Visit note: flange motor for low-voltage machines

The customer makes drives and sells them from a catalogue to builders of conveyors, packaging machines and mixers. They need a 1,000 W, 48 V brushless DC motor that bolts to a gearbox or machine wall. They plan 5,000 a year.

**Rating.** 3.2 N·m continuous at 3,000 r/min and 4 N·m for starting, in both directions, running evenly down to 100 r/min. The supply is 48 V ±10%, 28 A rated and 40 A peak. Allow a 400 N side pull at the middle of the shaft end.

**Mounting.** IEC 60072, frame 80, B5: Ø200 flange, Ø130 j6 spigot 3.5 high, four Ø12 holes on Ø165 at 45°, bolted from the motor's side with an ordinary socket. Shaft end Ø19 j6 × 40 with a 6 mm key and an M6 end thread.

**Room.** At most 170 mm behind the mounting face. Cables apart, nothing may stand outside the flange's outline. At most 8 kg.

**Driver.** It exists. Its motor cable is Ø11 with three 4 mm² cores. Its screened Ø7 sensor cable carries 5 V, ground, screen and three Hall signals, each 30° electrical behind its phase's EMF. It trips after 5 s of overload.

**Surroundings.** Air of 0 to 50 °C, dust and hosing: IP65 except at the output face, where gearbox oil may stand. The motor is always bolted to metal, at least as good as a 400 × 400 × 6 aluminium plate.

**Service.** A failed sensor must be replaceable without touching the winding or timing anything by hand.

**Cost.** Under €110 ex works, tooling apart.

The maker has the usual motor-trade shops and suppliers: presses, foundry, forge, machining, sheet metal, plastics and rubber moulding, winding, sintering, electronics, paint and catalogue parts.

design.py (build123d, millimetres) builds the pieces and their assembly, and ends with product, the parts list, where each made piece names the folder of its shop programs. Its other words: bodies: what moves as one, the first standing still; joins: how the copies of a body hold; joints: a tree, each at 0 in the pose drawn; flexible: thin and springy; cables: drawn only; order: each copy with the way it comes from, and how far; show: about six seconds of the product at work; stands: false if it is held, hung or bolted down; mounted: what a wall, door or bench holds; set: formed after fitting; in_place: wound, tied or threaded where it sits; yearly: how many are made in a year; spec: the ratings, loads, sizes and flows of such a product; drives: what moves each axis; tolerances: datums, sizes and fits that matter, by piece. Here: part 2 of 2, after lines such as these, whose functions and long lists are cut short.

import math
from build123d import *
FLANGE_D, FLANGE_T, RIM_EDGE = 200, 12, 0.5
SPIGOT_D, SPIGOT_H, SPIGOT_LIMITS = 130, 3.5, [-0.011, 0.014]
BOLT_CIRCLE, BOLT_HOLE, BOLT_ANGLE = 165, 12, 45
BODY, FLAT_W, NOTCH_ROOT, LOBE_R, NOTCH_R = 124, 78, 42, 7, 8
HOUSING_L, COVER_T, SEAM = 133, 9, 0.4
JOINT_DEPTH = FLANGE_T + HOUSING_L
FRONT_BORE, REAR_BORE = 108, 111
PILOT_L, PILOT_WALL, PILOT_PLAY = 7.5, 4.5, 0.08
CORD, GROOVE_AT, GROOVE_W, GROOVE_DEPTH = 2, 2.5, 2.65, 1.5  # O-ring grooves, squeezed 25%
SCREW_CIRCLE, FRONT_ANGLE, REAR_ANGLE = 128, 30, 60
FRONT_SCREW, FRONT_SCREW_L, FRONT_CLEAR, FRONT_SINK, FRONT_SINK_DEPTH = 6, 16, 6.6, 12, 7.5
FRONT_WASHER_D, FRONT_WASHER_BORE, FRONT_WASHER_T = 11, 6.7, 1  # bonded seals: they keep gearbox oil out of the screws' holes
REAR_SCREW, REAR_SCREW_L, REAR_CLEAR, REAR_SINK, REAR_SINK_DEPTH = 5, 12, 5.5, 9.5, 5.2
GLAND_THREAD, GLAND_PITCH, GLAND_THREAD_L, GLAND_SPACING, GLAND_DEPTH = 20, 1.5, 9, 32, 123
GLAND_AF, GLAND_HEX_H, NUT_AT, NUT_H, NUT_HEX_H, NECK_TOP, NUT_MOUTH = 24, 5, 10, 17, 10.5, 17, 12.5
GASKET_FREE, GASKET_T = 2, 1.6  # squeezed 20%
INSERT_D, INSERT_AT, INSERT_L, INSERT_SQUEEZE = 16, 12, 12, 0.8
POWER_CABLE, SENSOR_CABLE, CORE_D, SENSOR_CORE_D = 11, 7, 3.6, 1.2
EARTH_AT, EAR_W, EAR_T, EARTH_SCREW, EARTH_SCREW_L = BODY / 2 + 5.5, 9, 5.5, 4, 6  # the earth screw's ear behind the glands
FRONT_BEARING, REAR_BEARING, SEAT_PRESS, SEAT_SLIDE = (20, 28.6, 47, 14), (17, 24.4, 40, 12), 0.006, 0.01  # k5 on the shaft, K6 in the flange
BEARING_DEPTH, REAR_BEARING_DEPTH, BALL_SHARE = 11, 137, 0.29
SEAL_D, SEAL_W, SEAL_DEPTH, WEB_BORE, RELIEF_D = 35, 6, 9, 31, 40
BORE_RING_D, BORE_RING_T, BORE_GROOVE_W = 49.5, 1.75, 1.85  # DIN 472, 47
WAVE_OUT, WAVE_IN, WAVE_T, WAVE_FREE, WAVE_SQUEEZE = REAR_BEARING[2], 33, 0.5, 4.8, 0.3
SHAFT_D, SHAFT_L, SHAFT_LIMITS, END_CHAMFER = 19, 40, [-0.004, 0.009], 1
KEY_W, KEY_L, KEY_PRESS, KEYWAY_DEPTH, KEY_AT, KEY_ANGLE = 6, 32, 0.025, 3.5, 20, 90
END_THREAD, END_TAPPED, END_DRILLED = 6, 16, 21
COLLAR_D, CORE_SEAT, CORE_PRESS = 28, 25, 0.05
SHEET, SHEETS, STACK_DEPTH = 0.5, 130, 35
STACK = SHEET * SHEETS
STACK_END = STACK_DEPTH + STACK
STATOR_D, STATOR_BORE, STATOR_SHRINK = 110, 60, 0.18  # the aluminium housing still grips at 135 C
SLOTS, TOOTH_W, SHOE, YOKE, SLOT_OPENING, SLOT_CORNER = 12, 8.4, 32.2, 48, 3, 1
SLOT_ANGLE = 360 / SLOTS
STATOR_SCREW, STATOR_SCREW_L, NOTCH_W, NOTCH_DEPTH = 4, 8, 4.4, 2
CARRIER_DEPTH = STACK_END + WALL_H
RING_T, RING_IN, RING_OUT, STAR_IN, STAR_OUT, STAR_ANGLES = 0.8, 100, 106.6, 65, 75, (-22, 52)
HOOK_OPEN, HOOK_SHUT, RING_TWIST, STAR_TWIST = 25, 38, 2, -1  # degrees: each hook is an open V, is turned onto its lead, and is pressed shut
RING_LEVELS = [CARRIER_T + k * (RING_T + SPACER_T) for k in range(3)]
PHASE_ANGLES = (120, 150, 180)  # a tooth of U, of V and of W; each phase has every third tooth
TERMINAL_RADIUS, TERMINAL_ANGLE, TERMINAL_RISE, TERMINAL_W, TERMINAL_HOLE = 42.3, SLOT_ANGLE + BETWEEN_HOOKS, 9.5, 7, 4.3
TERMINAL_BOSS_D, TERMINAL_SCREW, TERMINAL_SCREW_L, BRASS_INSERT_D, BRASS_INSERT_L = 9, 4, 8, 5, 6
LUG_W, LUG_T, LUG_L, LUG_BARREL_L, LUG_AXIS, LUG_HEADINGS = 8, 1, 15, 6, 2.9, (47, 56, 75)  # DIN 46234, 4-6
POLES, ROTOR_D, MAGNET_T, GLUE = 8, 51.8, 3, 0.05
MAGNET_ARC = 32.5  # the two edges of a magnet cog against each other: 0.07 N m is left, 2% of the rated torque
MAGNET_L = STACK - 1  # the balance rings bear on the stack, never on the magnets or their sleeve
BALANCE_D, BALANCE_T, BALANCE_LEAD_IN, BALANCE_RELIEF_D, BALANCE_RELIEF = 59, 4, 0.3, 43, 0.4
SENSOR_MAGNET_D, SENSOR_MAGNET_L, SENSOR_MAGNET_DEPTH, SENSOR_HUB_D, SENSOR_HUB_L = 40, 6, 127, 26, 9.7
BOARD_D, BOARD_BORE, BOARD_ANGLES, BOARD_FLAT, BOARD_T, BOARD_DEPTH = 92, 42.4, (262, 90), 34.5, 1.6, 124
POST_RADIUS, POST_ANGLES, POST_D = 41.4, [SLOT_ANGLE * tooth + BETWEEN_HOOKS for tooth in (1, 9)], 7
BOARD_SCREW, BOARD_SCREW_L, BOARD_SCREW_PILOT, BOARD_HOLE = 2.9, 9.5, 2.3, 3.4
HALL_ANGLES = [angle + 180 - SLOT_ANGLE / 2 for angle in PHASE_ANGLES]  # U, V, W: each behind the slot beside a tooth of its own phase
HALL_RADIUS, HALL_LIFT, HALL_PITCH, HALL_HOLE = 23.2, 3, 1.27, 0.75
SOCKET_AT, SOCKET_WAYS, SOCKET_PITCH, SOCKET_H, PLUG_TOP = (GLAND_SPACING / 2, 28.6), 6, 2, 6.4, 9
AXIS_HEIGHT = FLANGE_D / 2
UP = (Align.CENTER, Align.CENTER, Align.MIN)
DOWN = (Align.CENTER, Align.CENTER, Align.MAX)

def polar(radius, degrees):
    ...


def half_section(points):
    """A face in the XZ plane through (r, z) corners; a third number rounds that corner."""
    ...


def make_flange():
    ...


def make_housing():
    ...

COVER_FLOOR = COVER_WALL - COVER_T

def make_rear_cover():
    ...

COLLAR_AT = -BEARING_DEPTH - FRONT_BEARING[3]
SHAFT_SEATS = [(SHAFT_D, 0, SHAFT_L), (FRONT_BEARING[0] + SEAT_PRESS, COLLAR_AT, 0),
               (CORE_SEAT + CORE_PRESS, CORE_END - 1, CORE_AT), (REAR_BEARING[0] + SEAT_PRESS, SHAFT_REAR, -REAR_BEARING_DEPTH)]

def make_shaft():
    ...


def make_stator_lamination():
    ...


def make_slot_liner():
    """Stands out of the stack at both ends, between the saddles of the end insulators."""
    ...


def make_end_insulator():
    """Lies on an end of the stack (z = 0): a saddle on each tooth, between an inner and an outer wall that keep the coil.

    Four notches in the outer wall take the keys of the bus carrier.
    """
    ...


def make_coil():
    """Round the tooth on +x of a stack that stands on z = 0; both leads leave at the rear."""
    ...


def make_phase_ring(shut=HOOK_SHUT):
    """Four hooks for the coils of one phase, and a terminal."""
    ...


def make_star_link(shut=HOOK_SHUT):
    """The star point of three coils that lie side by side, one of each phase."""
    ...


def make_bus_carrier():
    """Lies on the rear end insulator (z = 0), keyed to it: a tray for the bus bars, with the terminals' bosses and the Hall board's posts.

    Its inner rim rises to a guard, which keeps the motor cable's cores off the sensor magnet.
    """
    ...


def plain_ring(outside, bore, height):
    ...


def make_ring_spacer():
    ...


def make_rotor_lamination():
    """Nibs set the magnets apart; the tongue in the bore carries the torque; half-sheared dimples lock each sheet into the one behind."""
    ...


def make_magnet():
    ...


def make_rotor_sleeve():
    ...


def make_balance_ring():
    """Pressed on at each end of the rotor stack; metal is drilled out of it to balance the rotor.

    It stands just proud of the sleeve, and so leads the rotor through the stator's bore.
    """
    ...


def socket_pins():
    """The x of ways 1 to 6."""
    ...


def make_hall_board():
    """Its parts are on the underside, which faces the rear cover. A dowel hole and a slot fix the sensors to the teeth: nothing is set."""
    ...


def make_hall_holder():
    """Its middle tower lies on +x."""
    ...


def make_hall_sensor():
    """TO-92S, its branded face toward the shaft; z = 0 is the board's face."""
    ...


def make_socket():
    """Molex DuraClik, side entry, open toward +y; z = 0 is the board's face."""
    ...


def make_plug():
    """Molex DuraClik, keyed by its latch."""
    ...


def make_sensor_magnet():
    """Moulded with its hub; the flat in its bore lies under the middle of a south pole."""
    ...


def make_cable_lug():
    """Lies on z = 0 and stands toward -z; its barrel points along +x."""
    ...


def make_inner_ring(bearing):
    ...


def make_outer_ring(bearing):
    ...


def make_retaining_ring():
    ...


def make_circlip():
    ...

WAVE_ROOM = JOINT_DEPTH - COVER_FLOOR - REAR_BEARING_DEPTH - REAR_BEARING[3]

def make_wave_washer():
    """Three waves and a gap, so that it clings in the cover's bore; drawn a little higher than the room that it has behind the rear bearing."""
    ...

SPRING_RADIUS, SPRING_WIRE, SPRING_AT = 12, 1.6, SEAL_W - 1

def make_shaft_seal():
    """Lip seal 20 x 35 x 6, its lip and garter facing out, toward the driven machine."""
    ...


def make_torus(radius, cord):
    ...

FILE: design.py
def hexagon(z, height, top_only=False):
    """The gland's spanner flats, with their corners turned off."""
    flat, corner = GLAND_AF / 2, GLAND_AF * 0.6
    below = [(corner, z)] if top_only else [(flat - 0.2, z), (corner, z + 1)]
    with BuildPart() as flats:
        with BuildSketch(Plane.XY.offset(z)):
            RegularPolygon(flat, 6, major_radius=False, rotation=30)
        extrude(amount=height)
        revolve(half_section([(0, z), *below, (corner, z + height - 1.4), (flat - 0.2, z + height), (0, z + height)]), Axis.Z, mode=Mode.INTERSECT)
    return flats.part


def make_gland_body():
    """M20 x 1.5; z = 0 bears on its gasket."""
    with BuildPart() as body:
        with Locations((0, 0, -GLAND_THREAD_L)):
            Cylinder(GLAND_THREAD / 2, GLAND_THREAD_L + NECK_TOP, align=UP)
        chamfer(body.edges().filter_by(GeomType.CIRCLE), 0.6)
        add(hexagon(0, GLAND_HEX_H))
        for k in range(3):
            z, crest = GLAND_HEX_H + 0.4 + k * GLAND_PITCH, GLAND_THREAD / 2
            revolve(half_section([(crest, z), (crest + 1, z), (crest + 1, z + 1.1), (crest, z + 1.1), (crest - 0.8, z + 0.55)]), Axis.Z, mode=Mode.SUBTRACT)
        with Locations((0, 0, NECK_TOP)):
            CounterBoreHole(NUT_MOUTH / 2 + 0.5, INSERT_D / 2, NECK_TOP - INSERT_AT)
    return body.part


def make_gland_nut():
    flat, thread, roof = GLAND_AF / 2, GLAND_THREAD / 2, INSERT_AT + INSERT_L - INSERT_SQUEEZE - NUT_AT
    with BuildPart() as nut:
        revolve(half_section([(0, 0), (flat - 0.2, 0), (flat - 0.2, NUT_HEX_H), (flat - 0.5, NUT_HEX_H), (flat - 0.5, NUT_H, 4.5), (0, NUT_H)]), Axis.Z)
        add(hexagon(0.6, NUT_HEX_H - 0.6))
        revolve(half_section([(0, 0), (thread, 0), (thread, NUT_HEX_H - 1), (INSERT_D / 2 - 0.3, roof), (NUT_MOUTH / 2, roof),
                              (NUT_MOUTH / 2, NUT_H), (0, NUT_H)]), Axis.Z, mode=Mode.SUBTRACT)
    return nut.part


def make_key():
    with BuildPart() as key:
        with BuildSketch(Plane.XZ):
            SlotOverall(KEY_L, KEY_W, rotation=90)
        extrude(amount=-KEY_W)
        chamfer(key.edges().group_by(Axis.Y)[0] + key.edges().group_by(Axis.Y)[-1], 0.3)
    return key.part


def make_set_screw(d, length, key):
    """ISO 4026."""
    with BuildPart() as screw:
        Cylinder(d / 2, length, align=DOWN)
        chamfer(screw.edges().filter_by(GeomType.CIRCLE), d / 10)
        with BuildSketch():
            RegularPolygon(key / 2, 6, major_radius=False)
        extrude(amount=-d * 0.6, mode=Mode.SUBTRACT)
    return screw.part


def make_cap_screw(d, length, head, key):
    """ISO 4762."""
    with BuildPart() as screw:
        revolve(half_section([(0, d), (head / 2 - d / 12, d), (head / 2, d * 0.9), (head / 2, 0), (d / 2, 0), (d / 2, d / 8 - length),
                              (d * 3 / 8, -length), (0, -length)]), Axis.Z)
        with BuildSketch(Plane.XY.offset(d)):
            RegularPolygon(key / 2, 6, major_radius=False)
        extrude(amount=-d * 0.55, mode=Mode.SUBTRACT)
    return screw.part


def make_pan_screw(d, length, head, height):
    """ISO 7045."""
    with BuildPart() as screw:
        revolve(half_section([(0, height), (head / 2, height, height / 2), (head / 2, 0), (d / 2, 0), (d / 2, d / 8 - length),
                              (d * 3 / 8, -length), (0, -length)]), Axis.Z)
        with Locations((0, 0, height)):
            Box(d, d / 5, height * 0.6, align=DOWN, mode=Mode.SUBTRACT)
            Box(d / 5, d, height * 0.6, align=DOWN, mode=Mode.SUBTRACT)
    return screw.part


def make_terminal_screw():
    """A pan head screw whose spring washer is captive; z = 0 is the washer's face."""
    with BuildPart() as screw:
        with Locations((0, 0, WASHER_T)):
            add(make_pan_screw(TERMINAL_SCREW, TERMINAL_SCREW_L, 8, 3.1))
        Cylinder(3.8, WASHER_T, align=UP)
    return screw.part


def at(depth, angle=0, x=0, y=0):
    """A place at that depth behind the mounting face, turned about the shaft."""
    return Pos(0, 0, AXIS_HEIGHT) * Rot(90, 0, 0) * Rot(0, 0, angle) * Pos(x, y, -depth)


def on_top(side, height):
    """A place on a gland's axis, so high over the housing."""
    return Pos(side * GLAND_SPACING / 2, GLAND_DEPTH, AXIS_HEIGHT + BODY / 2 + height)


FLIP, ROLL = Rot(0, 180, 0), Rot(180, 0, 0)
RING_DEPTHS, BOARD_BACK, WASHER_T = [CARRIER_DEPTH + level for level in RING_LEVELS], BOARD_DEPTH + BOARD_T, 0.8
# U, V and W as (x, y, depth of the face that the cable's lug lies on)
TERMINALS = [(*polar(TERMINAL_RADIUS, angle + TERMINAL_ANGLE), depth + TERMINAL_RISE + RING_T) for angle, depth in zip(PHASE_ANGLES, RING_DEPTHS)]

if __name__ == "__main__":
    stator_lamination, rotor_lamination, slot_liner, coil = make_stator_lamination(), make_rotor_lamination(), make_slot_liner(), make_coil()
    end_insulator, phase_ring, star_link = make_end_insulator(), make_phase_ring(), make_star_link()
    ring_spacer, magnet = make_ring_spacer(), make_magnet()
    balance_ring, hall_sensor, gland_body, gland_nut = make_balance_ring(), make_hall_sensor(), make_gland_body(), make_gland_nut()
    gland_gasket = plain_ring(GLAND_AF, GLAND_THREAD, GASKET_FREE)
    front_washer = plain_ring(FRONT_WASHER_D, FRONT_WASHER_BORE, FRONT_WASHER_T)
    front_screw, rear_screw = make_cap_screw(FRONT_SCREW, FRONT_SCREW_L, 10, 5), make_cap_screw(REAR_SCREW, REAR_SCREW_L, 8.5, 4)
    board_screw, set_screw = make_pan_screw(BOARD_SCREW, BOARD_SCREW_L, 5.5, 2.4), make_set_screw(STATOR_SCREW, STATOR_SCREW_L, 2)
    brass_insert, cable_lug, terminal_screw = plain_ring(BRASS_INSERT_D, TERMINAL_SCREW, -BRASS_INSERT_L), make_cable_lug(), make_terminal_screw()
    sheets = [STACK_DEPTH + SHEET * (k + 1) for k in range(SHEETS)]
    groove, rear_face = GROOVE_AT + GROOVE_W / 2, JOINT_DEPTH + COVER_T
    assembly = Compound(children=[
        at(0) * make_flange(),  # Flange-1
        at(FLANGE_T) * make_housing(),  # Housing-1
        at(JOINT_DEPTH) * make_rear_cover(),  # Rear cover-1
        *[at(FRONT_SINK_DEPTH, FRONT_ANGLE + 90 * k, SCREW_CIRCLE / 2) * front_washer for k in range(4)],  # Front washer
        *[at(FRONT_SINK_DEPTH - FRONT_WASHER_T, FRONT_ANGLE + 90 * k, SCREW_CIRCLE / 2) * front_screw for k in range(4)],  # Front screw, thread lock
        *[at(rear_face - REAR_SINK_DEPTH, REAR_ANGLE + 90 * k, SCREW_CIRCLE / 2) * FLIP * rear_screw for k in range(4)],  # Rear screw, thread lock
        at(FLANGE_T + groove) * make_torus(FRONT_BORE / 2 - GROOVE_DEPTH + CORD / 2, CORD),  # Front O-ring-1
        at(JOINT_DEPTH - groove) * make_torus(REAR_BORE / 2 - GROOVE_DEPTH + CORD / 2, CORD),  # Rear O-ring-1
        at(JOINT_DEPTH + EAR_T, y=EARTH_AT) * FLIP * plain_ring(8, 4.3, WASHER_T),  # Earth washer-1
        at(JOINT_DEPTH + EAR_T + WASHER_T, y=EARTH_AT) * FLIP * make_pan_screw(EARTH_SCREW, EARTH_SCREW_L, 8, 3.1),  # Earth screw-1
        *[on_top(side, 0) * gland_gasket for side in (-1, 1)],  # Gland gasket
        *[on_top(side, GASKET_T) * gland_body for side in (-1, 1)],  # Gland body
        on_top(-1, GASKET_T + INSERT_AT) * plain_ring(INSERT_D, POWER_CABLE, INSERT_L),  # Power gland seal-1
        on_top(1, GASKET_T + INSERT_AT) * plain_ring(INSERT_D, SENSOR_CABLE, INSERT_L),  # Sensor gland seal-1
        *[on_top(side, GASKET_T + NUT_AT) * gland_nut for side in (-1, 1)],  # Gland cap
        *[at(depth) * stator_lamination for depth in sheets],  # Stator lamination
        at(STACK_DEPTH + STACK / 2, y=NOTCH_DEPTH - STATOR_D / 2 - STATOR_SCREW_L) * Rot(90, 0, 0) * set_screw,  # Stator screw, thread lock-1
        *[at(STACK_END, SLOT_ANGLE * (k + 0.5)) * slot_liner for k in range(SLOTS)],  # Slot liner
        at(STACK_DEPTH) * end_insulator,  # End insulator-1
        at(STACK_END, 2 * SLOT_ANGLE) * FLIP * end_insulator,  # End insulator-2
        *[at(STACK_END, SLOT_ANGLE * k) * coil for k in range(SLOTS)],  # Stator coil
        at(CARRIER_DEPTH) * make_bus_carrier(),  # Bus carrier-1
        *[at(depth - RING_T, 0, x, y) * FLIP * brass_insert for x, y, depth in TERMINALS],  # Terminal insert
        *[at(RING_DEPTHS[0], SLOT_ANGLE * tooth) * star_link for tooth in range(1, SLOTS, 3)],  # Star link
        *[at(depth, angle) * phase_ring for depth, angle in zip(RING_DEPTHS, PHASE_ANGLES)],  # Phase ring
        *[at(depth) * ring_spacer for depth in RING_DEPTHS[1:]],  # Ring spacer
        *[at(depth, 0, x, y) * Rot(0, 0, way) * cable_lug for (x, y, depth), way in zip(TERMINALS, LUG_HEADINGS)],  # Cable lug
        *[at(depth + LUG_T, 0, x, y) * FLIP * terminal_screw for x, y, depth in TERMINALS],  # Terminal screw
        at(0, KEY_ANGLE) * make_shaft(),  # Shaft-1
        at(-KEY_AT, KEY_ANGLE, y=SHAFT_D / 2 - KEYWAY_DEPTH) * make_key(),  # Key-1
        *[at(depth, KEY_ANGLE) * rotor_lamination for depth in sheets],  # Rotor lamination
        *[at(STACK_DEPTH + (STACK + MAGNET_L) / 2, 360 / POLES * k) * magnet for k in range(POLES)],  # Rotor magnet
        at(STACK_DEPTH + (STACK + MAGNET_L) / 2) * make_rotor_sleeve(),  # Rotor sleeve-1
        *[at(depth) * balance_ring for depth in (STACK_DEPTH, STACK_END + BALANCE_T)],  # Balance ring
        at(SENSOR_MAGNET_DEPTH, KEY_ANGLE) * make_sensor_magnet(),  # Sensor magnet-1
        at(-COLLAR_AT) * make_inner_ring(FRONT_BEARING),  # Front bearing inner ring-1
        at(-COLLAR_AT) * make_outer_ring(FRONT_BEARING),  # Front bearing outer ring-1
        at(REAR_BEARING_DEPTH + REAR_BEARING[3]) * make_inner_ring(REAR_BEARING),  # Rear bearing inner ring-1
        at(REAR_BEARING_DEPTH + REAR_BEARING[3]) * make_outer_ring(REAR_BEARING),  # Rear bearing outer ring-1
        at(BORE_RING_T - COLLAR_AT) * make_retaining_ring(),  # Retaining ring-1
        at(BEARING_DEPTH) * make_circlip(),  # Circlip-1
        at(JOINT_DEPTH - COVER_FLOOR - WAVE_ROOM / 2) * make_wave_washer(),  # Wave washer-1
        at(SEAL_DEPTH) * make_shaft_seal(),  # Shaft seal-1
        at(SEAL_DEPTH - SPRING_AT) * make_torus(SPRING_RADIUS, SPRING_WIRE),  # Seal garter-1
        at(BOARD_BACK) * make_hall_board(),  # Hall board-1
        at(BOARD_BACK, HALL_ANGLES[1]) * ROLL * make_hall_holder(),  # Hall holder-1
        *[at(BOARD_BACK, angle, HALL_RADIUS) * ROLL * hall_sensor for angle in HALL_ANGLES],  # Hall sensor
        at(BOARD_BACK, 0, *SOCKET_AT) * FLIP * make_socket(),  # Sensor socket-1
        at(BOARD_BACK, 0, *SOCKET_AT) * FLIP * make_plug(),  # Sensor plug-1
        *[at(BOARD_BACK, angle, POST_RADIUS) * FLIP * board_screw for angle in POST_ANGLES],  # Board screw
    ])


def copies(name, count):
    return [f"{name}-{k + 1}" for k in range(count)]


def point(x, y, depth):
    return [x, depth, AXIS_HEIGHT + y]


def heading(degrees):
    """A direction square to the shaft."""
    x, y = polar(1, degrees)
    return [round(x, 4), 0, round(y, 4)]


def put(names, way, travel):
    return {"put": [names] if isinstance(names, str) else names, "from": way, "travel": travel}


def hook_on(names, twist):
    """Lowered beside the leads, then turned about the shaft until they lie in the hooks."""
    return {**put(names, REAR, 25), "turn": {"at": point(0, 0, 0), "axis": FRONT, "angle": twist}}


def fit(d, z, size, **more):
    """A round face of that diameter on a piece's own axis."""
    return {"at": [d / 2, 0, z], "size": size, **more}


def male(low, high):
    return {"male": True, "d": GLAND_THREAD, "pitch": GLAND_PITCH, "from": [0, 0, low], "to": [0, 0, high]}


FRONT, REAR, ABOVE, BELOW = [0, -1, 0], [0, 1, 0], [0, 0, 1], [0, 0, -1]
STATOR_SHEETS, ROTOR_SHEETS = copies("Stator lamination", SHEETS), copies("Rotor lamination", SHEETS)
COILS, LINERS, MAGNETS, HALLS = copies("Stator coil", SLOTS), copies("Slot liner", SLOTS), copies("Rotor magnet", POLES), copies("Hall sensor", 3)
PHASE_RINGS, STAR_LINKS, SPACERS, LUGS = copies("Phase ring", 3), copies("Star link", 4), copies("Ring spacer", 2), copies("Cable lug", 3)
RING_STACK = [PHASE_RINGS[0], SPACERS[0], PHASE_RINGS[1], SPACERS[1], PHASE_RINGS[2]]
FRONT_RINGS = ["Front bearing inner ring-1", "Front bearing outer ring-1"]
REAR_RINGS = ["Rear bearing inner ring-1", "Rear bearing outer ring-1"]
JACKET_END, GLAND_MOUTH = BODY / 2 + GASKET_T - GLAND_THREAD_L, BODY / 2 + GASKET_T + INSERT_AT + INSERT_L


def jacket(side, d):
    # A cable's sheath, from the gland's mouth into the housing; the lead to the driver and its plug are left off
    return {"d": d, "finish": "black rubber",
            "through": [["frame", point(side * GLAND_SPACING / 2, y, GLAND_DEPTH), BELOW] for y in (GLAND_MOUTH, JACKET_END)]}


def phase_core(k, colour, offset, *bends):
    """A core of the motor cable, from the sheath's end through bends (x, y, heading) into the barrel of its lug."""
    (x, y, seat), way = TERMINALS[k], LUG_HEADINGS[k]
    start, depth = point(offset[0] - GLAND_SPACING / 2, JACKET_END, GLAND_DEPTH + offset[1]), seat + LUG_AXIS
    barrel = [(x + along, y + across, way + 180) for along, across in (polar(LUG_L, way), polar(LUG_L - LUG_BARREL_L + 1, way))]
    return {"d": CORE_D, "finish": f"{colour} plastic",
            "through": [["frame", start, BELOW], *[["frame", point(u, v, depth), heading(turn)] for u, v, turn in (*bends, *barrel)]]}


def sensor_core(k, colour):
    """A core of the sensor cable: straight from the sheath's end into the plug, too short to reach the rotor or a bus ring."""
    start = point(GLAND_SPACING / 2 + k - 2.5, JACKET_END, GLAND_DEPTH + 1.2 * (k % 2) - 0.6)
    return {"d": SENSOR_CORE_D, "finish": f"{colour} plastic",
            "through": [["frame", start, BELOW], ["frame", point(socket_pins()[k], SOCKET_AT[1] + PLUG_TOP, BOARD_BACK + 3), BELOW]]}


product = {
    "name": "Brushless DC motor 1000 W 48 V with a 200 mm flange",
    "yearly": 5000,
    "pieces": {
        "Flange": {"folder": "flange", "material": "aluminium A380", "finish": "black paint"},  # its mounting face stays bare
        "Housing": {"folder": "housing", "material": "aluminium 6063-T6", "finish": "black paint",
                    "threads": [{"male": False, "d": GLAND_THREAD, "pitch": GLAND_PITCH, "from": [x, BODY / 2, FLANGE_T - GLAND_DEPTH],
                                 "to": [x, JACKET_END, FLANGE_T - GLAND_DEPTH]} for x in (-GLAND_SPACING / 2, GLAND_SPACING / 2)]},
        "Rear cover": {"folder": "rear_cover", "material": "aluminium A380", "finish": "black paint"},
        "Shaft": {"folder": "shaft", "material": "steel C45", "finish": "steel"},
        "Stator lamination": {"folder": "stator_lamination", "material": "electrical steel M400-50A", "finish": "grey steel"},
        "Rotor lamination": {"folder": "rotor_lamination", "material": "electrical steel M400-50A", "finish": "grey steel"},
        "Slot liner": {"folder": "slot_liner", "material": "PET", "finish": "white plastic"},
        "End insulator": {"folder": "end_insulator", "material": "PA6-GF30 V0", "finish": "white plastic"},
        "Stator coil": {"folder": "stator_coil", "material": "copper", "finish": "copper", "flexible": True},
        "Bus carrier": {"folder": "bus_carrier", "material": "PA6-GF30 V0", "finish": "black plastic"},
        "Phase ring": {"folder": "phase_ring", "material": "copper", "finish": "tin", "set": True},
        "Star link": {"folder": "star_link", "material": "copper", "finish": "tin", "set": True},
        "Ring spacer": {"folder": "ring_spacer", "material": "PET", "finish": "white plastic"},
        "Rotor sleeve": {"folder": "rotor_sleeve", "material": "stainless steel 304", "finish": "stainless steel"},
        "Balance ring": {"folder": "balance_ring", "material": "brass C260", "finish": "brass"},
        "Hall board": {"folder": "hall_board", "material": "FR4", "finish": "green plastic"},
        "Hall holder": {"folder": "hall_holder", "material": "PA6-GF30 V0", "finish": "black plastic"},
        # North and south face out in turn, north in line with the key
        "Rotor magnet": {"bought": f"NdFeB N38SH arc magnet R{ROTOR_D / 2 + GLUE:g} x {MAGNET_T} x {MAGNET_ARC} deg x {MAGNET_L:g}, "
                                   "magnetised radially, nickel plated",
                         "material": "NdFeB", "finish": "nickel", "grams": 22},
        "Sensor magnet": {"bought": "PPS-bonded ferrite sensor magnet 40 x 6, 8 poles, with a hub and a D-bore 22", "material": "ferrite",
                          "finish": "dark grey plastic", "grams": 21},
        "Hall sensor": {"bought": "Hall latch SS460S, TO-92S, 3 to 24 V", "material": "epoxy", "finish": "black plastic", "grams": 0.1},
        "Sensor socket": {"bought": "Molex DuraClik 502352-0600 header, 6 ways, 125 C", "material": "PA6", "finish": "white plastic", "grams": 0.8},
        "Sensor plug": {"bought": "Molex DuraClik 560123-0600 plug with crimp contacts, 125 C", "material": "PBT-GF30", "finish": "white plastic", "grams": 0.6},
        "Terminal insert": {"bought": f"INSERT M{TERMINAL_SCREW}x{BRASS_INSERT_L}"},
        "Cable lug": {"bought": "ring terminal DIN 46234 4-6, tinned", "material": "copper", "finish": "tin"},
        "Terminal screw": {"bought": f"pan head screw M{TERMINAL_SCREW} x {TERMINAL_SCREW_L} with a captive spring washer", "material": "bolt steel 23MnB4",
                           "finish": "zinc steel",
                           "threads": [{"male": True, "d": TERMINAL_SCREW, "pitch": 0.7, "from": [0, 0, 0], "to": [0, 0, WASHER_T - TERMINAL_SCREW_L]}]},
        # Both bearings are 2RS with C3 clearance: their seats take up 0.01 of 0.02
        "Front bearing inner ring": {"bought": "BEARING 6204"},
        "Front bearing outer ring": {"bought": "BEARING 6204"},
        "Rear bearing inner ring": {"bought": "BEARING 6203"},
        "Rear bearing outer ring": {"bought": "BEARING 6203"},
        "Retaining ring": {"bought": "retaining ring DIN 472 47 x 1.75", "material": "spring steel", "finish": "blackened steel", "flexible": True},
        "Circlip": {"bought": "circlip DIN 471 20 x 1.2", "material": "spring steel", "finish": "blackened steel", "flexible": True},
        "Wave washer": {"bought": f"split wave spring washer {WAVE_OUT} x {WAVE_IN} x {WAVE_T} for a 6203 bearing, clings in its bore, free height {WAVE_FREE}",
                        "material": "spring steel", "finish": "blackened steel", "flexible": True},
        "Shaft seal": {"bought": "radial shaft seal DIN 3760 A 20 x 35 x 6 FKM", "material": "rubber FKM", "finish": "black rubber"},
        "Seal garter": {"bought": "radial shaft seal DIN 3760 A 20 x 35 x 6 FKM", "material": "stainless steel 304", "finish": "stainless steel", "grams": 0.5},
        "Front O-ring": {"bought": f"ORING {FRONT_BORE - 2 * GROOVE_DEPTH:g}x{CORD}", "material": "rubber NBR"},
        "Rear O-ring": {"bought": f"ORING {REAR_BORE - 2 * GROOVE_DEPTH:g}x{CORD}", "material": "rubber NBR"},
        "Gland body": {"bought": "cable gland M20 x 1.5 IP68, body", "material": "PA6", "finish": "black plastic",
                       "threads": [male(0, -GLAND_THREAD_L), male(NECK_TOP, NUT_AT)]},
        "Gland cap": {"bought": "cable gland M20 x 1.5 IP68, domed cap", "material": "PA6", "finish": "black plastic",
                      "threads": [{**male(0, NUT_HEX_H - 1), "male": False}]},
        "Gland gasket": {"bought": "flat gasket 24 x 20 x 2 for a cable gland M20", "material": "rubber NBR", "finish": "black rubber"},
        "Power gland seal": {"bought": "sealing insert for a cable gland M20, 11 mm cable", "material": "rubber NBR", "finish": "black rubber"},
        "Sensor gland seal": {"bought": "sealing insert for a cable gland M20, 7 mm cable", "material": "rubber NBR", "finish": "black rubber"},
        "Key": {"bought": "parallel key DIN 6885 A 6 x 6 x 32", "material": "steel C45", "finish": "steel"},
        "Stator screw, thread lock": {"bought": f"ISO4026 M{STATOR_SCREW}x{STATOR_SCREW_L}", "finish": "blackened steel"},  # the compound seals its thread
        "Front screw, thread lock": {"bought": f"ISO4762 M{FRONT_SCREW}x{FRONT_SCREW_L}", "finish": "blackened steel"},
        "Front washer": {"bought": f"bonded sealing washer {FRONT_WASHER_BORE} x {FRONT_WASHER_D} x {FRONT_WASHER_T} for M{FRONT_SCREW}, steel with an FKM lip",
                         "material": "steel", "finish": "zinc steel"},
        "Rear screw, thread lock": {"bought": f"ISO4762 M{REAR_SCREW}x{REAR_SCREW_L}", "finish": "blackened steel"},
        "Board screw": {"bought": f"TAPPING {BOARD_SCREW}x{BOARD_SCREW_L}"},
        "Earth screw": {"bought": f"ISO7045 M{EARTH_SCREW}x{EARTH_SCREW_L}"},
        "Earth washer": {"bought": "serrated lock washer DIN 6798 A 4.3", "material": "spring steel", "finish": "zinc steel"},
    },
    "bodies": {
        "frame": ["Flange-1"],
        "rotor": ["Shaft-1", "Key-1", *ROTOR_SHEETS, *MAGNETS, "Rotor sleeve-1", *copies("Balance ring", 2), "Sensor magnet-1",
                  FRONT_RINGS[0], REAR_RINGS[0], "Circlip-1"],
    },
    "joins": [
        *[[sheet, "Housing-1", "press"] for sheet in STATOR_SHEETS],  # shrunk in
        *[[a, b, "weld"] for a, b in zip(STATOR_SHEETS, STATOR_SHEETS[1:])],  # one bead along each of the three free notches
        *[[name, STAR_LINKS[k // 3], "crimp"] for k, name in enumerate(COILS)],  # hot-crimped in the hooks, through the enamel
        *[[name, PHASE_RINGS[(k - PHASE_ANGLES[0] // 30) % 3], "crimp"] for k, name in enumerate(COILS)],
        *[[name, "Bus carrier-1", "press"] for name in copies("Terminal insert", 3)],  # set warm
        # The wound stator is dipped in class F varnish and baked: that bonds turns, liners, insulators, carrier and rings to the stack
        *[[name, other, "glue"] for name, liner in zip(COILS, LINERS) for other in (liner, *copies("End insulator", 2))],
        *[[name, STATOR_SHEETS[SHEETS // 2], "glue"] for name in LINERS],
        ["End insulator-1", STATOR_SHEETS[0], "glue"],
        ["End insulator-2", STATOR_SHEETS[-1], "glue"],
        *[["Bus carrier-1", name, "glue"] for name in ("End insulator-2", *STAR_LINKS, PHASE_RINGS[0])],
        *[[a, b, "glue"] for a, b in zip(RING_STACK, RING_STACK[1:])],
        *[[a, b, "press"] for a, b in zip(ROTOR_SHEETS, ROTOR_SHEETS[1:])],  # locked by their dimples as they leave the die
        *[[name, "Shaft-1", "press"] for name in (*ROTOR_SHEETS, *copies("Balance ring", 2), "Key-1", FRONT_RINGS[0], REAR_RINGS[0])],
        *[[name, "Rotor sleeve-1", "glue"] for name in MAGNETS],
        *[[name, ROTOR_SHEETS[SHEETS // 2], "glue"] for name in MAGNETS],  # each is bonded to the whole stack
        ["Sensor magnet-1", "Shaft-1", "glue"],  # clocked by the flat, and shut in by the rear bearing
        [FRONT_RINGS[1], "Flange-1", "press"],
        ["Shaft seal-1", "Flange-1", "press"],
        *[[name, "Hall holder-1", "glue"] for name in (*HALLS, "Hall board-1")],
        *[[name, "Hall board-1", "solder"] for name in (*HALLS, "Sensor socket-1")],
        ["Sensor plug-1", "Sensor socket-1", "press"],  # held by its contacts and its latch
    ],
    "joints": [{"name": "shaft", "type": "hinge", "on": "frame", "moves": "rotor", "at": point(0, 0, 0), "axis": FRONT}],
    "drives": [{"joint": "shaft", "by": ["Stator coil-1", "Rotor magnet-1"], "rated": 3.2, "peak": 4, "speed": 18000, "brake": False}],
    # 48 V, 28 A rated and 40 A peak, from the driver in its cabinet (fuse and stop contactor there): motor cable 3 x 4 mm2,
    #   black U, red V, white W, each core with a crimped lug on the terminal of its phase ring; four coils from each ring, one to each star link.
    # 5 V, 25 mA, from the same driver: screened sensor cable to the Hall board's socket, 1 yellow supply, 2 black screen,
    #   3 green ground, 4 brown Hall U, 5 white Hall V, 6 orange Hall W. This version has no brake, encoder or fan.
    # Both cables have cross-linked insulation for 125 C.
    # Turning counter-clockwise, seen from the shaft end, back-EMFs and Hall signals both come U, V, W, and each Hall signal rises 30 degrees
    #   electrical after its phase's EMF: Halls UVW 101 drive U to V, 100 U to W, 110 V to W, 010 V to U, 011 W to U, 001 W to V.
    # The driver guards the winding: it trips after 5 s of overload, and on a broken sensor wire.
    # The case is earthed at the screw on the rear cover.
    "cables": [
        jacket(-1, POWER_CABLE),
        jacket(1, SENSOR_CABLE),
        phase_core(0, "black", (-2, -1)),
        phase_core(1, "red", (0, 2), (-22, 27, 239)),
        phase_core(2, "white", (2, -1), (-12, 30, 251), (-24, 16, 229)),
        *[sensor_core(k, colour) for k, colour in enumerate(("yellow", "black", "green", "brown", "white", "orange"))],
    ],

    "order": [
        {"put": ["Flange-1"]},
        put("Front O-ring-1", REAR, 25),
        put(FRONT_RINGS, REAR, 30),
        put("Retaining ring-1", REAR, 15),
        {"group": "rotor stack", "steps": [{"put": ROTOR_SHEETS[:1]}, *[put(sheet, REAR, 2) for sheet in ROTOR_SHEETS[1:]]]},
        {"group": "rotor", "steps": [
            {"put": ["Shaft-1"]},
            put("Balance ring-1", REAR, 125),
            put("@rotor stack", REAR, 120),
            put(MAGNETS, REAR, 120),
            put("Rotor sleeve-1", REAR, 120),
            put("Balance ring-2", REAR, 55),
            put("Sensor magnet-1", REAR, 35),
            put(REAR_RINGS, REAR, 20)]},
        put("@rotor", REAR, 80),
        put("Circlip-1", FRONT, 55),
        put(["Shaft seal-1", "Seal garter-1"], FRONT, 55),
        {"group": "carrier", "steps": [{"put": ["Bus carrier-1"]}, put(copies("Terminal insert", 3), REAR, 10)]},
        {"group": "stator", "steps": [
            {"put": STATOR_SHEETS[:1]},
            *[put(sheet, REAR, 10) for sheet in STATOR_SHEETS[1:]],
            put(LINERS, REAR, 70),
            put("End insulator-1", FRONT, 10),
            put("End insulator-2", REAR, 10),
            *[{"put": [name], "in_place": "wound"} for name in COILS],
            put("@carrier", REAR, 20),
            hook_on(STAR_LINKS, STAR_TWIST),
            # Once all are in, the hooks are fused, and the whole is tested, dipped and baked
            *[put(name, REAR, 25) if name in SPACERS else hook_on(name, RING_TWIST) for name in RING_STACK]]},
        {"group": "wound housing", "steps": [
            {"put": ["Housing-1"]},
            put("@stator", REAR, 130),  # into the housing at 180 C
            put("Stator screw, thread lock-1", BELOW, 15),
            put(copies("Gland gasket", 2), ABOVE, 10),
            put(copies("Gland body", 2), ABOVE, 15),
            put(["Power gland seal-1", "Sensor gland seal-1"], ABOVE, 15),
            put(copies("Gland cap", 2), ABOVE, 20),  # the cables are fed out through the glands, whose caps are tightened last
            put(LUGS, REAR, 25),
            put(copies("Terminal screw", 3), REAR, 30)]},
        put("@wound housing", REAR, 145),  # on a slide, with the shaft held between its centres against the magnets' pull
        put(copies("Front washer", 4), FRONT, 30),
        put(copies("Front screw, thread lock", 4), FRONT, 30),
        {"group": "sensor board", "steps": [
            {"put": ["Hall board-1"]},
            put("Sensor socket-1", REAR, 10),
            put("Hall holder-1", REAR, 10),
            put(HALLS, REAR, 15)]},
        put("@sensor board", REAR, 35),
        put(copies("Board screw", 2), REAR, 30),
        put("Sensor plug-1", ABOVE, 7),
        {"group": "rear end", "steps": [{"put": ["Rear cover-1"]}, put("Rear O-ring-1", FRONT, 20), put("Wave washer-1", FRONT, 20)]},
        put("@rear end", REAR, 35),
        put(copies("Rear screw, thread lock", 4), REAR, 25),
        put("Earth washer-1", REAR, 10),
        put("Earth screw-1", REAR, 15),
        put("Key-1", heading(90 + KEY_ANGLE), 10),
    ],
    "show": [{"move": {"shaft": 360}, "seconds": 1.5}, {"move": {"shaft": 1440}, "seconds": 2.5, "steady": True}, {"move": {"shaft": 0}, "seconds": 2.5}],
    "tolerances": {
        "Flange": {"general": "ISO 2768-mK", "datums": [[0, SPIGOT_D / 2 + 5, 0], [SPIGOT_D / 2, 0, SPIGOT_H / 2]],
                   "features": [fit(SPIGOT_D, SPIGOT_H / 2, SPIGOT_LIMITS), fit(SEAL_D, -SEAL_W, "H8", position=0.05),
                                fit(FRONT_BEARING[2] - SEAT_PRESS, -BEARING_DEPTH - 5, "JS6", position=0.03, ra=0.8),
                                fit(FRONT_BORE - PILOT_PLAY, -FLANGE_T - 1, "js7", position=0.04)]},
        "Housing": {"general": "ISO 2768-mK", "datums": [[0, BODY / 2 - 3, 0], [FRONT_BORE / 2, 0, -PILOT_L]],
                    "features": [fit(FRONT_BORE, -PILOT_L, "H7"), fit(STATOR_D, -HOUSING_L / 2, "JS7", position=0.04),
                                 fit(REAR_BORE, PILOT_L - HOUSING_L, "H7", position=0.04)]},
        "Rear cover": {"general": "ISO 2768-mK", "datums": [[0, BODY / 2 - 3, 0], [(REAR_BORE - PILOT_PLAY) / 2, 0, 1]],
                       "features": [fit(REAR_BORE - PILOT_PLAY, 1, "js7"), fit(REAR_BEARING[2] + SEAT_SLIDE, 0, "JS6", position=0.02, ra=0.8)]},
        "Shaft": {"general": "ISO 2768-fH", "datums": [[d / 2, 0, low + 6] for d, low, _ in SHAFT_SEATS[1::2]],
                  "features": [fit(SHAFT_D, SHAFT_L / 2, SHAFT_LIMITS, position=0.02, ra=0.4),
                               *[fit(d, (low + high) / 2, "js5", position=0.02, ra=0.4) for d, low, high in SHAFT_SEATS[1:]],
                               *[{"at": [way * (KEY_W - KEY_PRESS) / 2, SHAFT_D / 2 - 2, KEY_AT], "place": 0.008} for way in (-1, 1)]]},
        "Balance ring": {"features": [fit(CORE_SEAT, BALANCE_T / 2, "JS6")]},
        # The sheets' ground carbide dies hold the shrink and the press
        "Stator lamination": {"features": [{"at": [*polar((STATOR_D + STATOR_SHRINK) / 2, 45), SHEET / 2], "size": "js7"}]},
        "Rotor lamination": {"features": [fit(CORE_SEAT, SHEET / 2, "JS7")]},
    },
    "stands": False,
    "mounted": ["Flange-1"],
    # The watts are the nameplate's 48 V x 28 A; at 3.2 N m and 3000 r/min the motor takes about 1110 W and loses 105 W of it.
    # That rating holds with the flange bolted to metal, as good as an aluminium plate 400 x 400 x 6: in air of 50 C the case then
    #   reaches 90 C, the Hall board 97 C and the winding 108 C (class E, 120 C).
    "spec": {"size": [FLANGE_D, None, FLANGE_D], "grams": 7000, "volts": 48, "watts": 1344, "ip": 65, "rpm": 3000, "celsius": [0, 50], "ambient": 50,
             "mates": [["Flange-1", f"PCD {BOLT_CIRCLE}"], ["Shaft-1", f"M{END_THREAD}"]],
             "loads": [{"joint": "shaft", "newton_metres": 4}, {"on": "Shaft-1", "newtons": 400, "way": BELOW, "at": point(0, 0, -SHAFT_L / 2)}]},
}
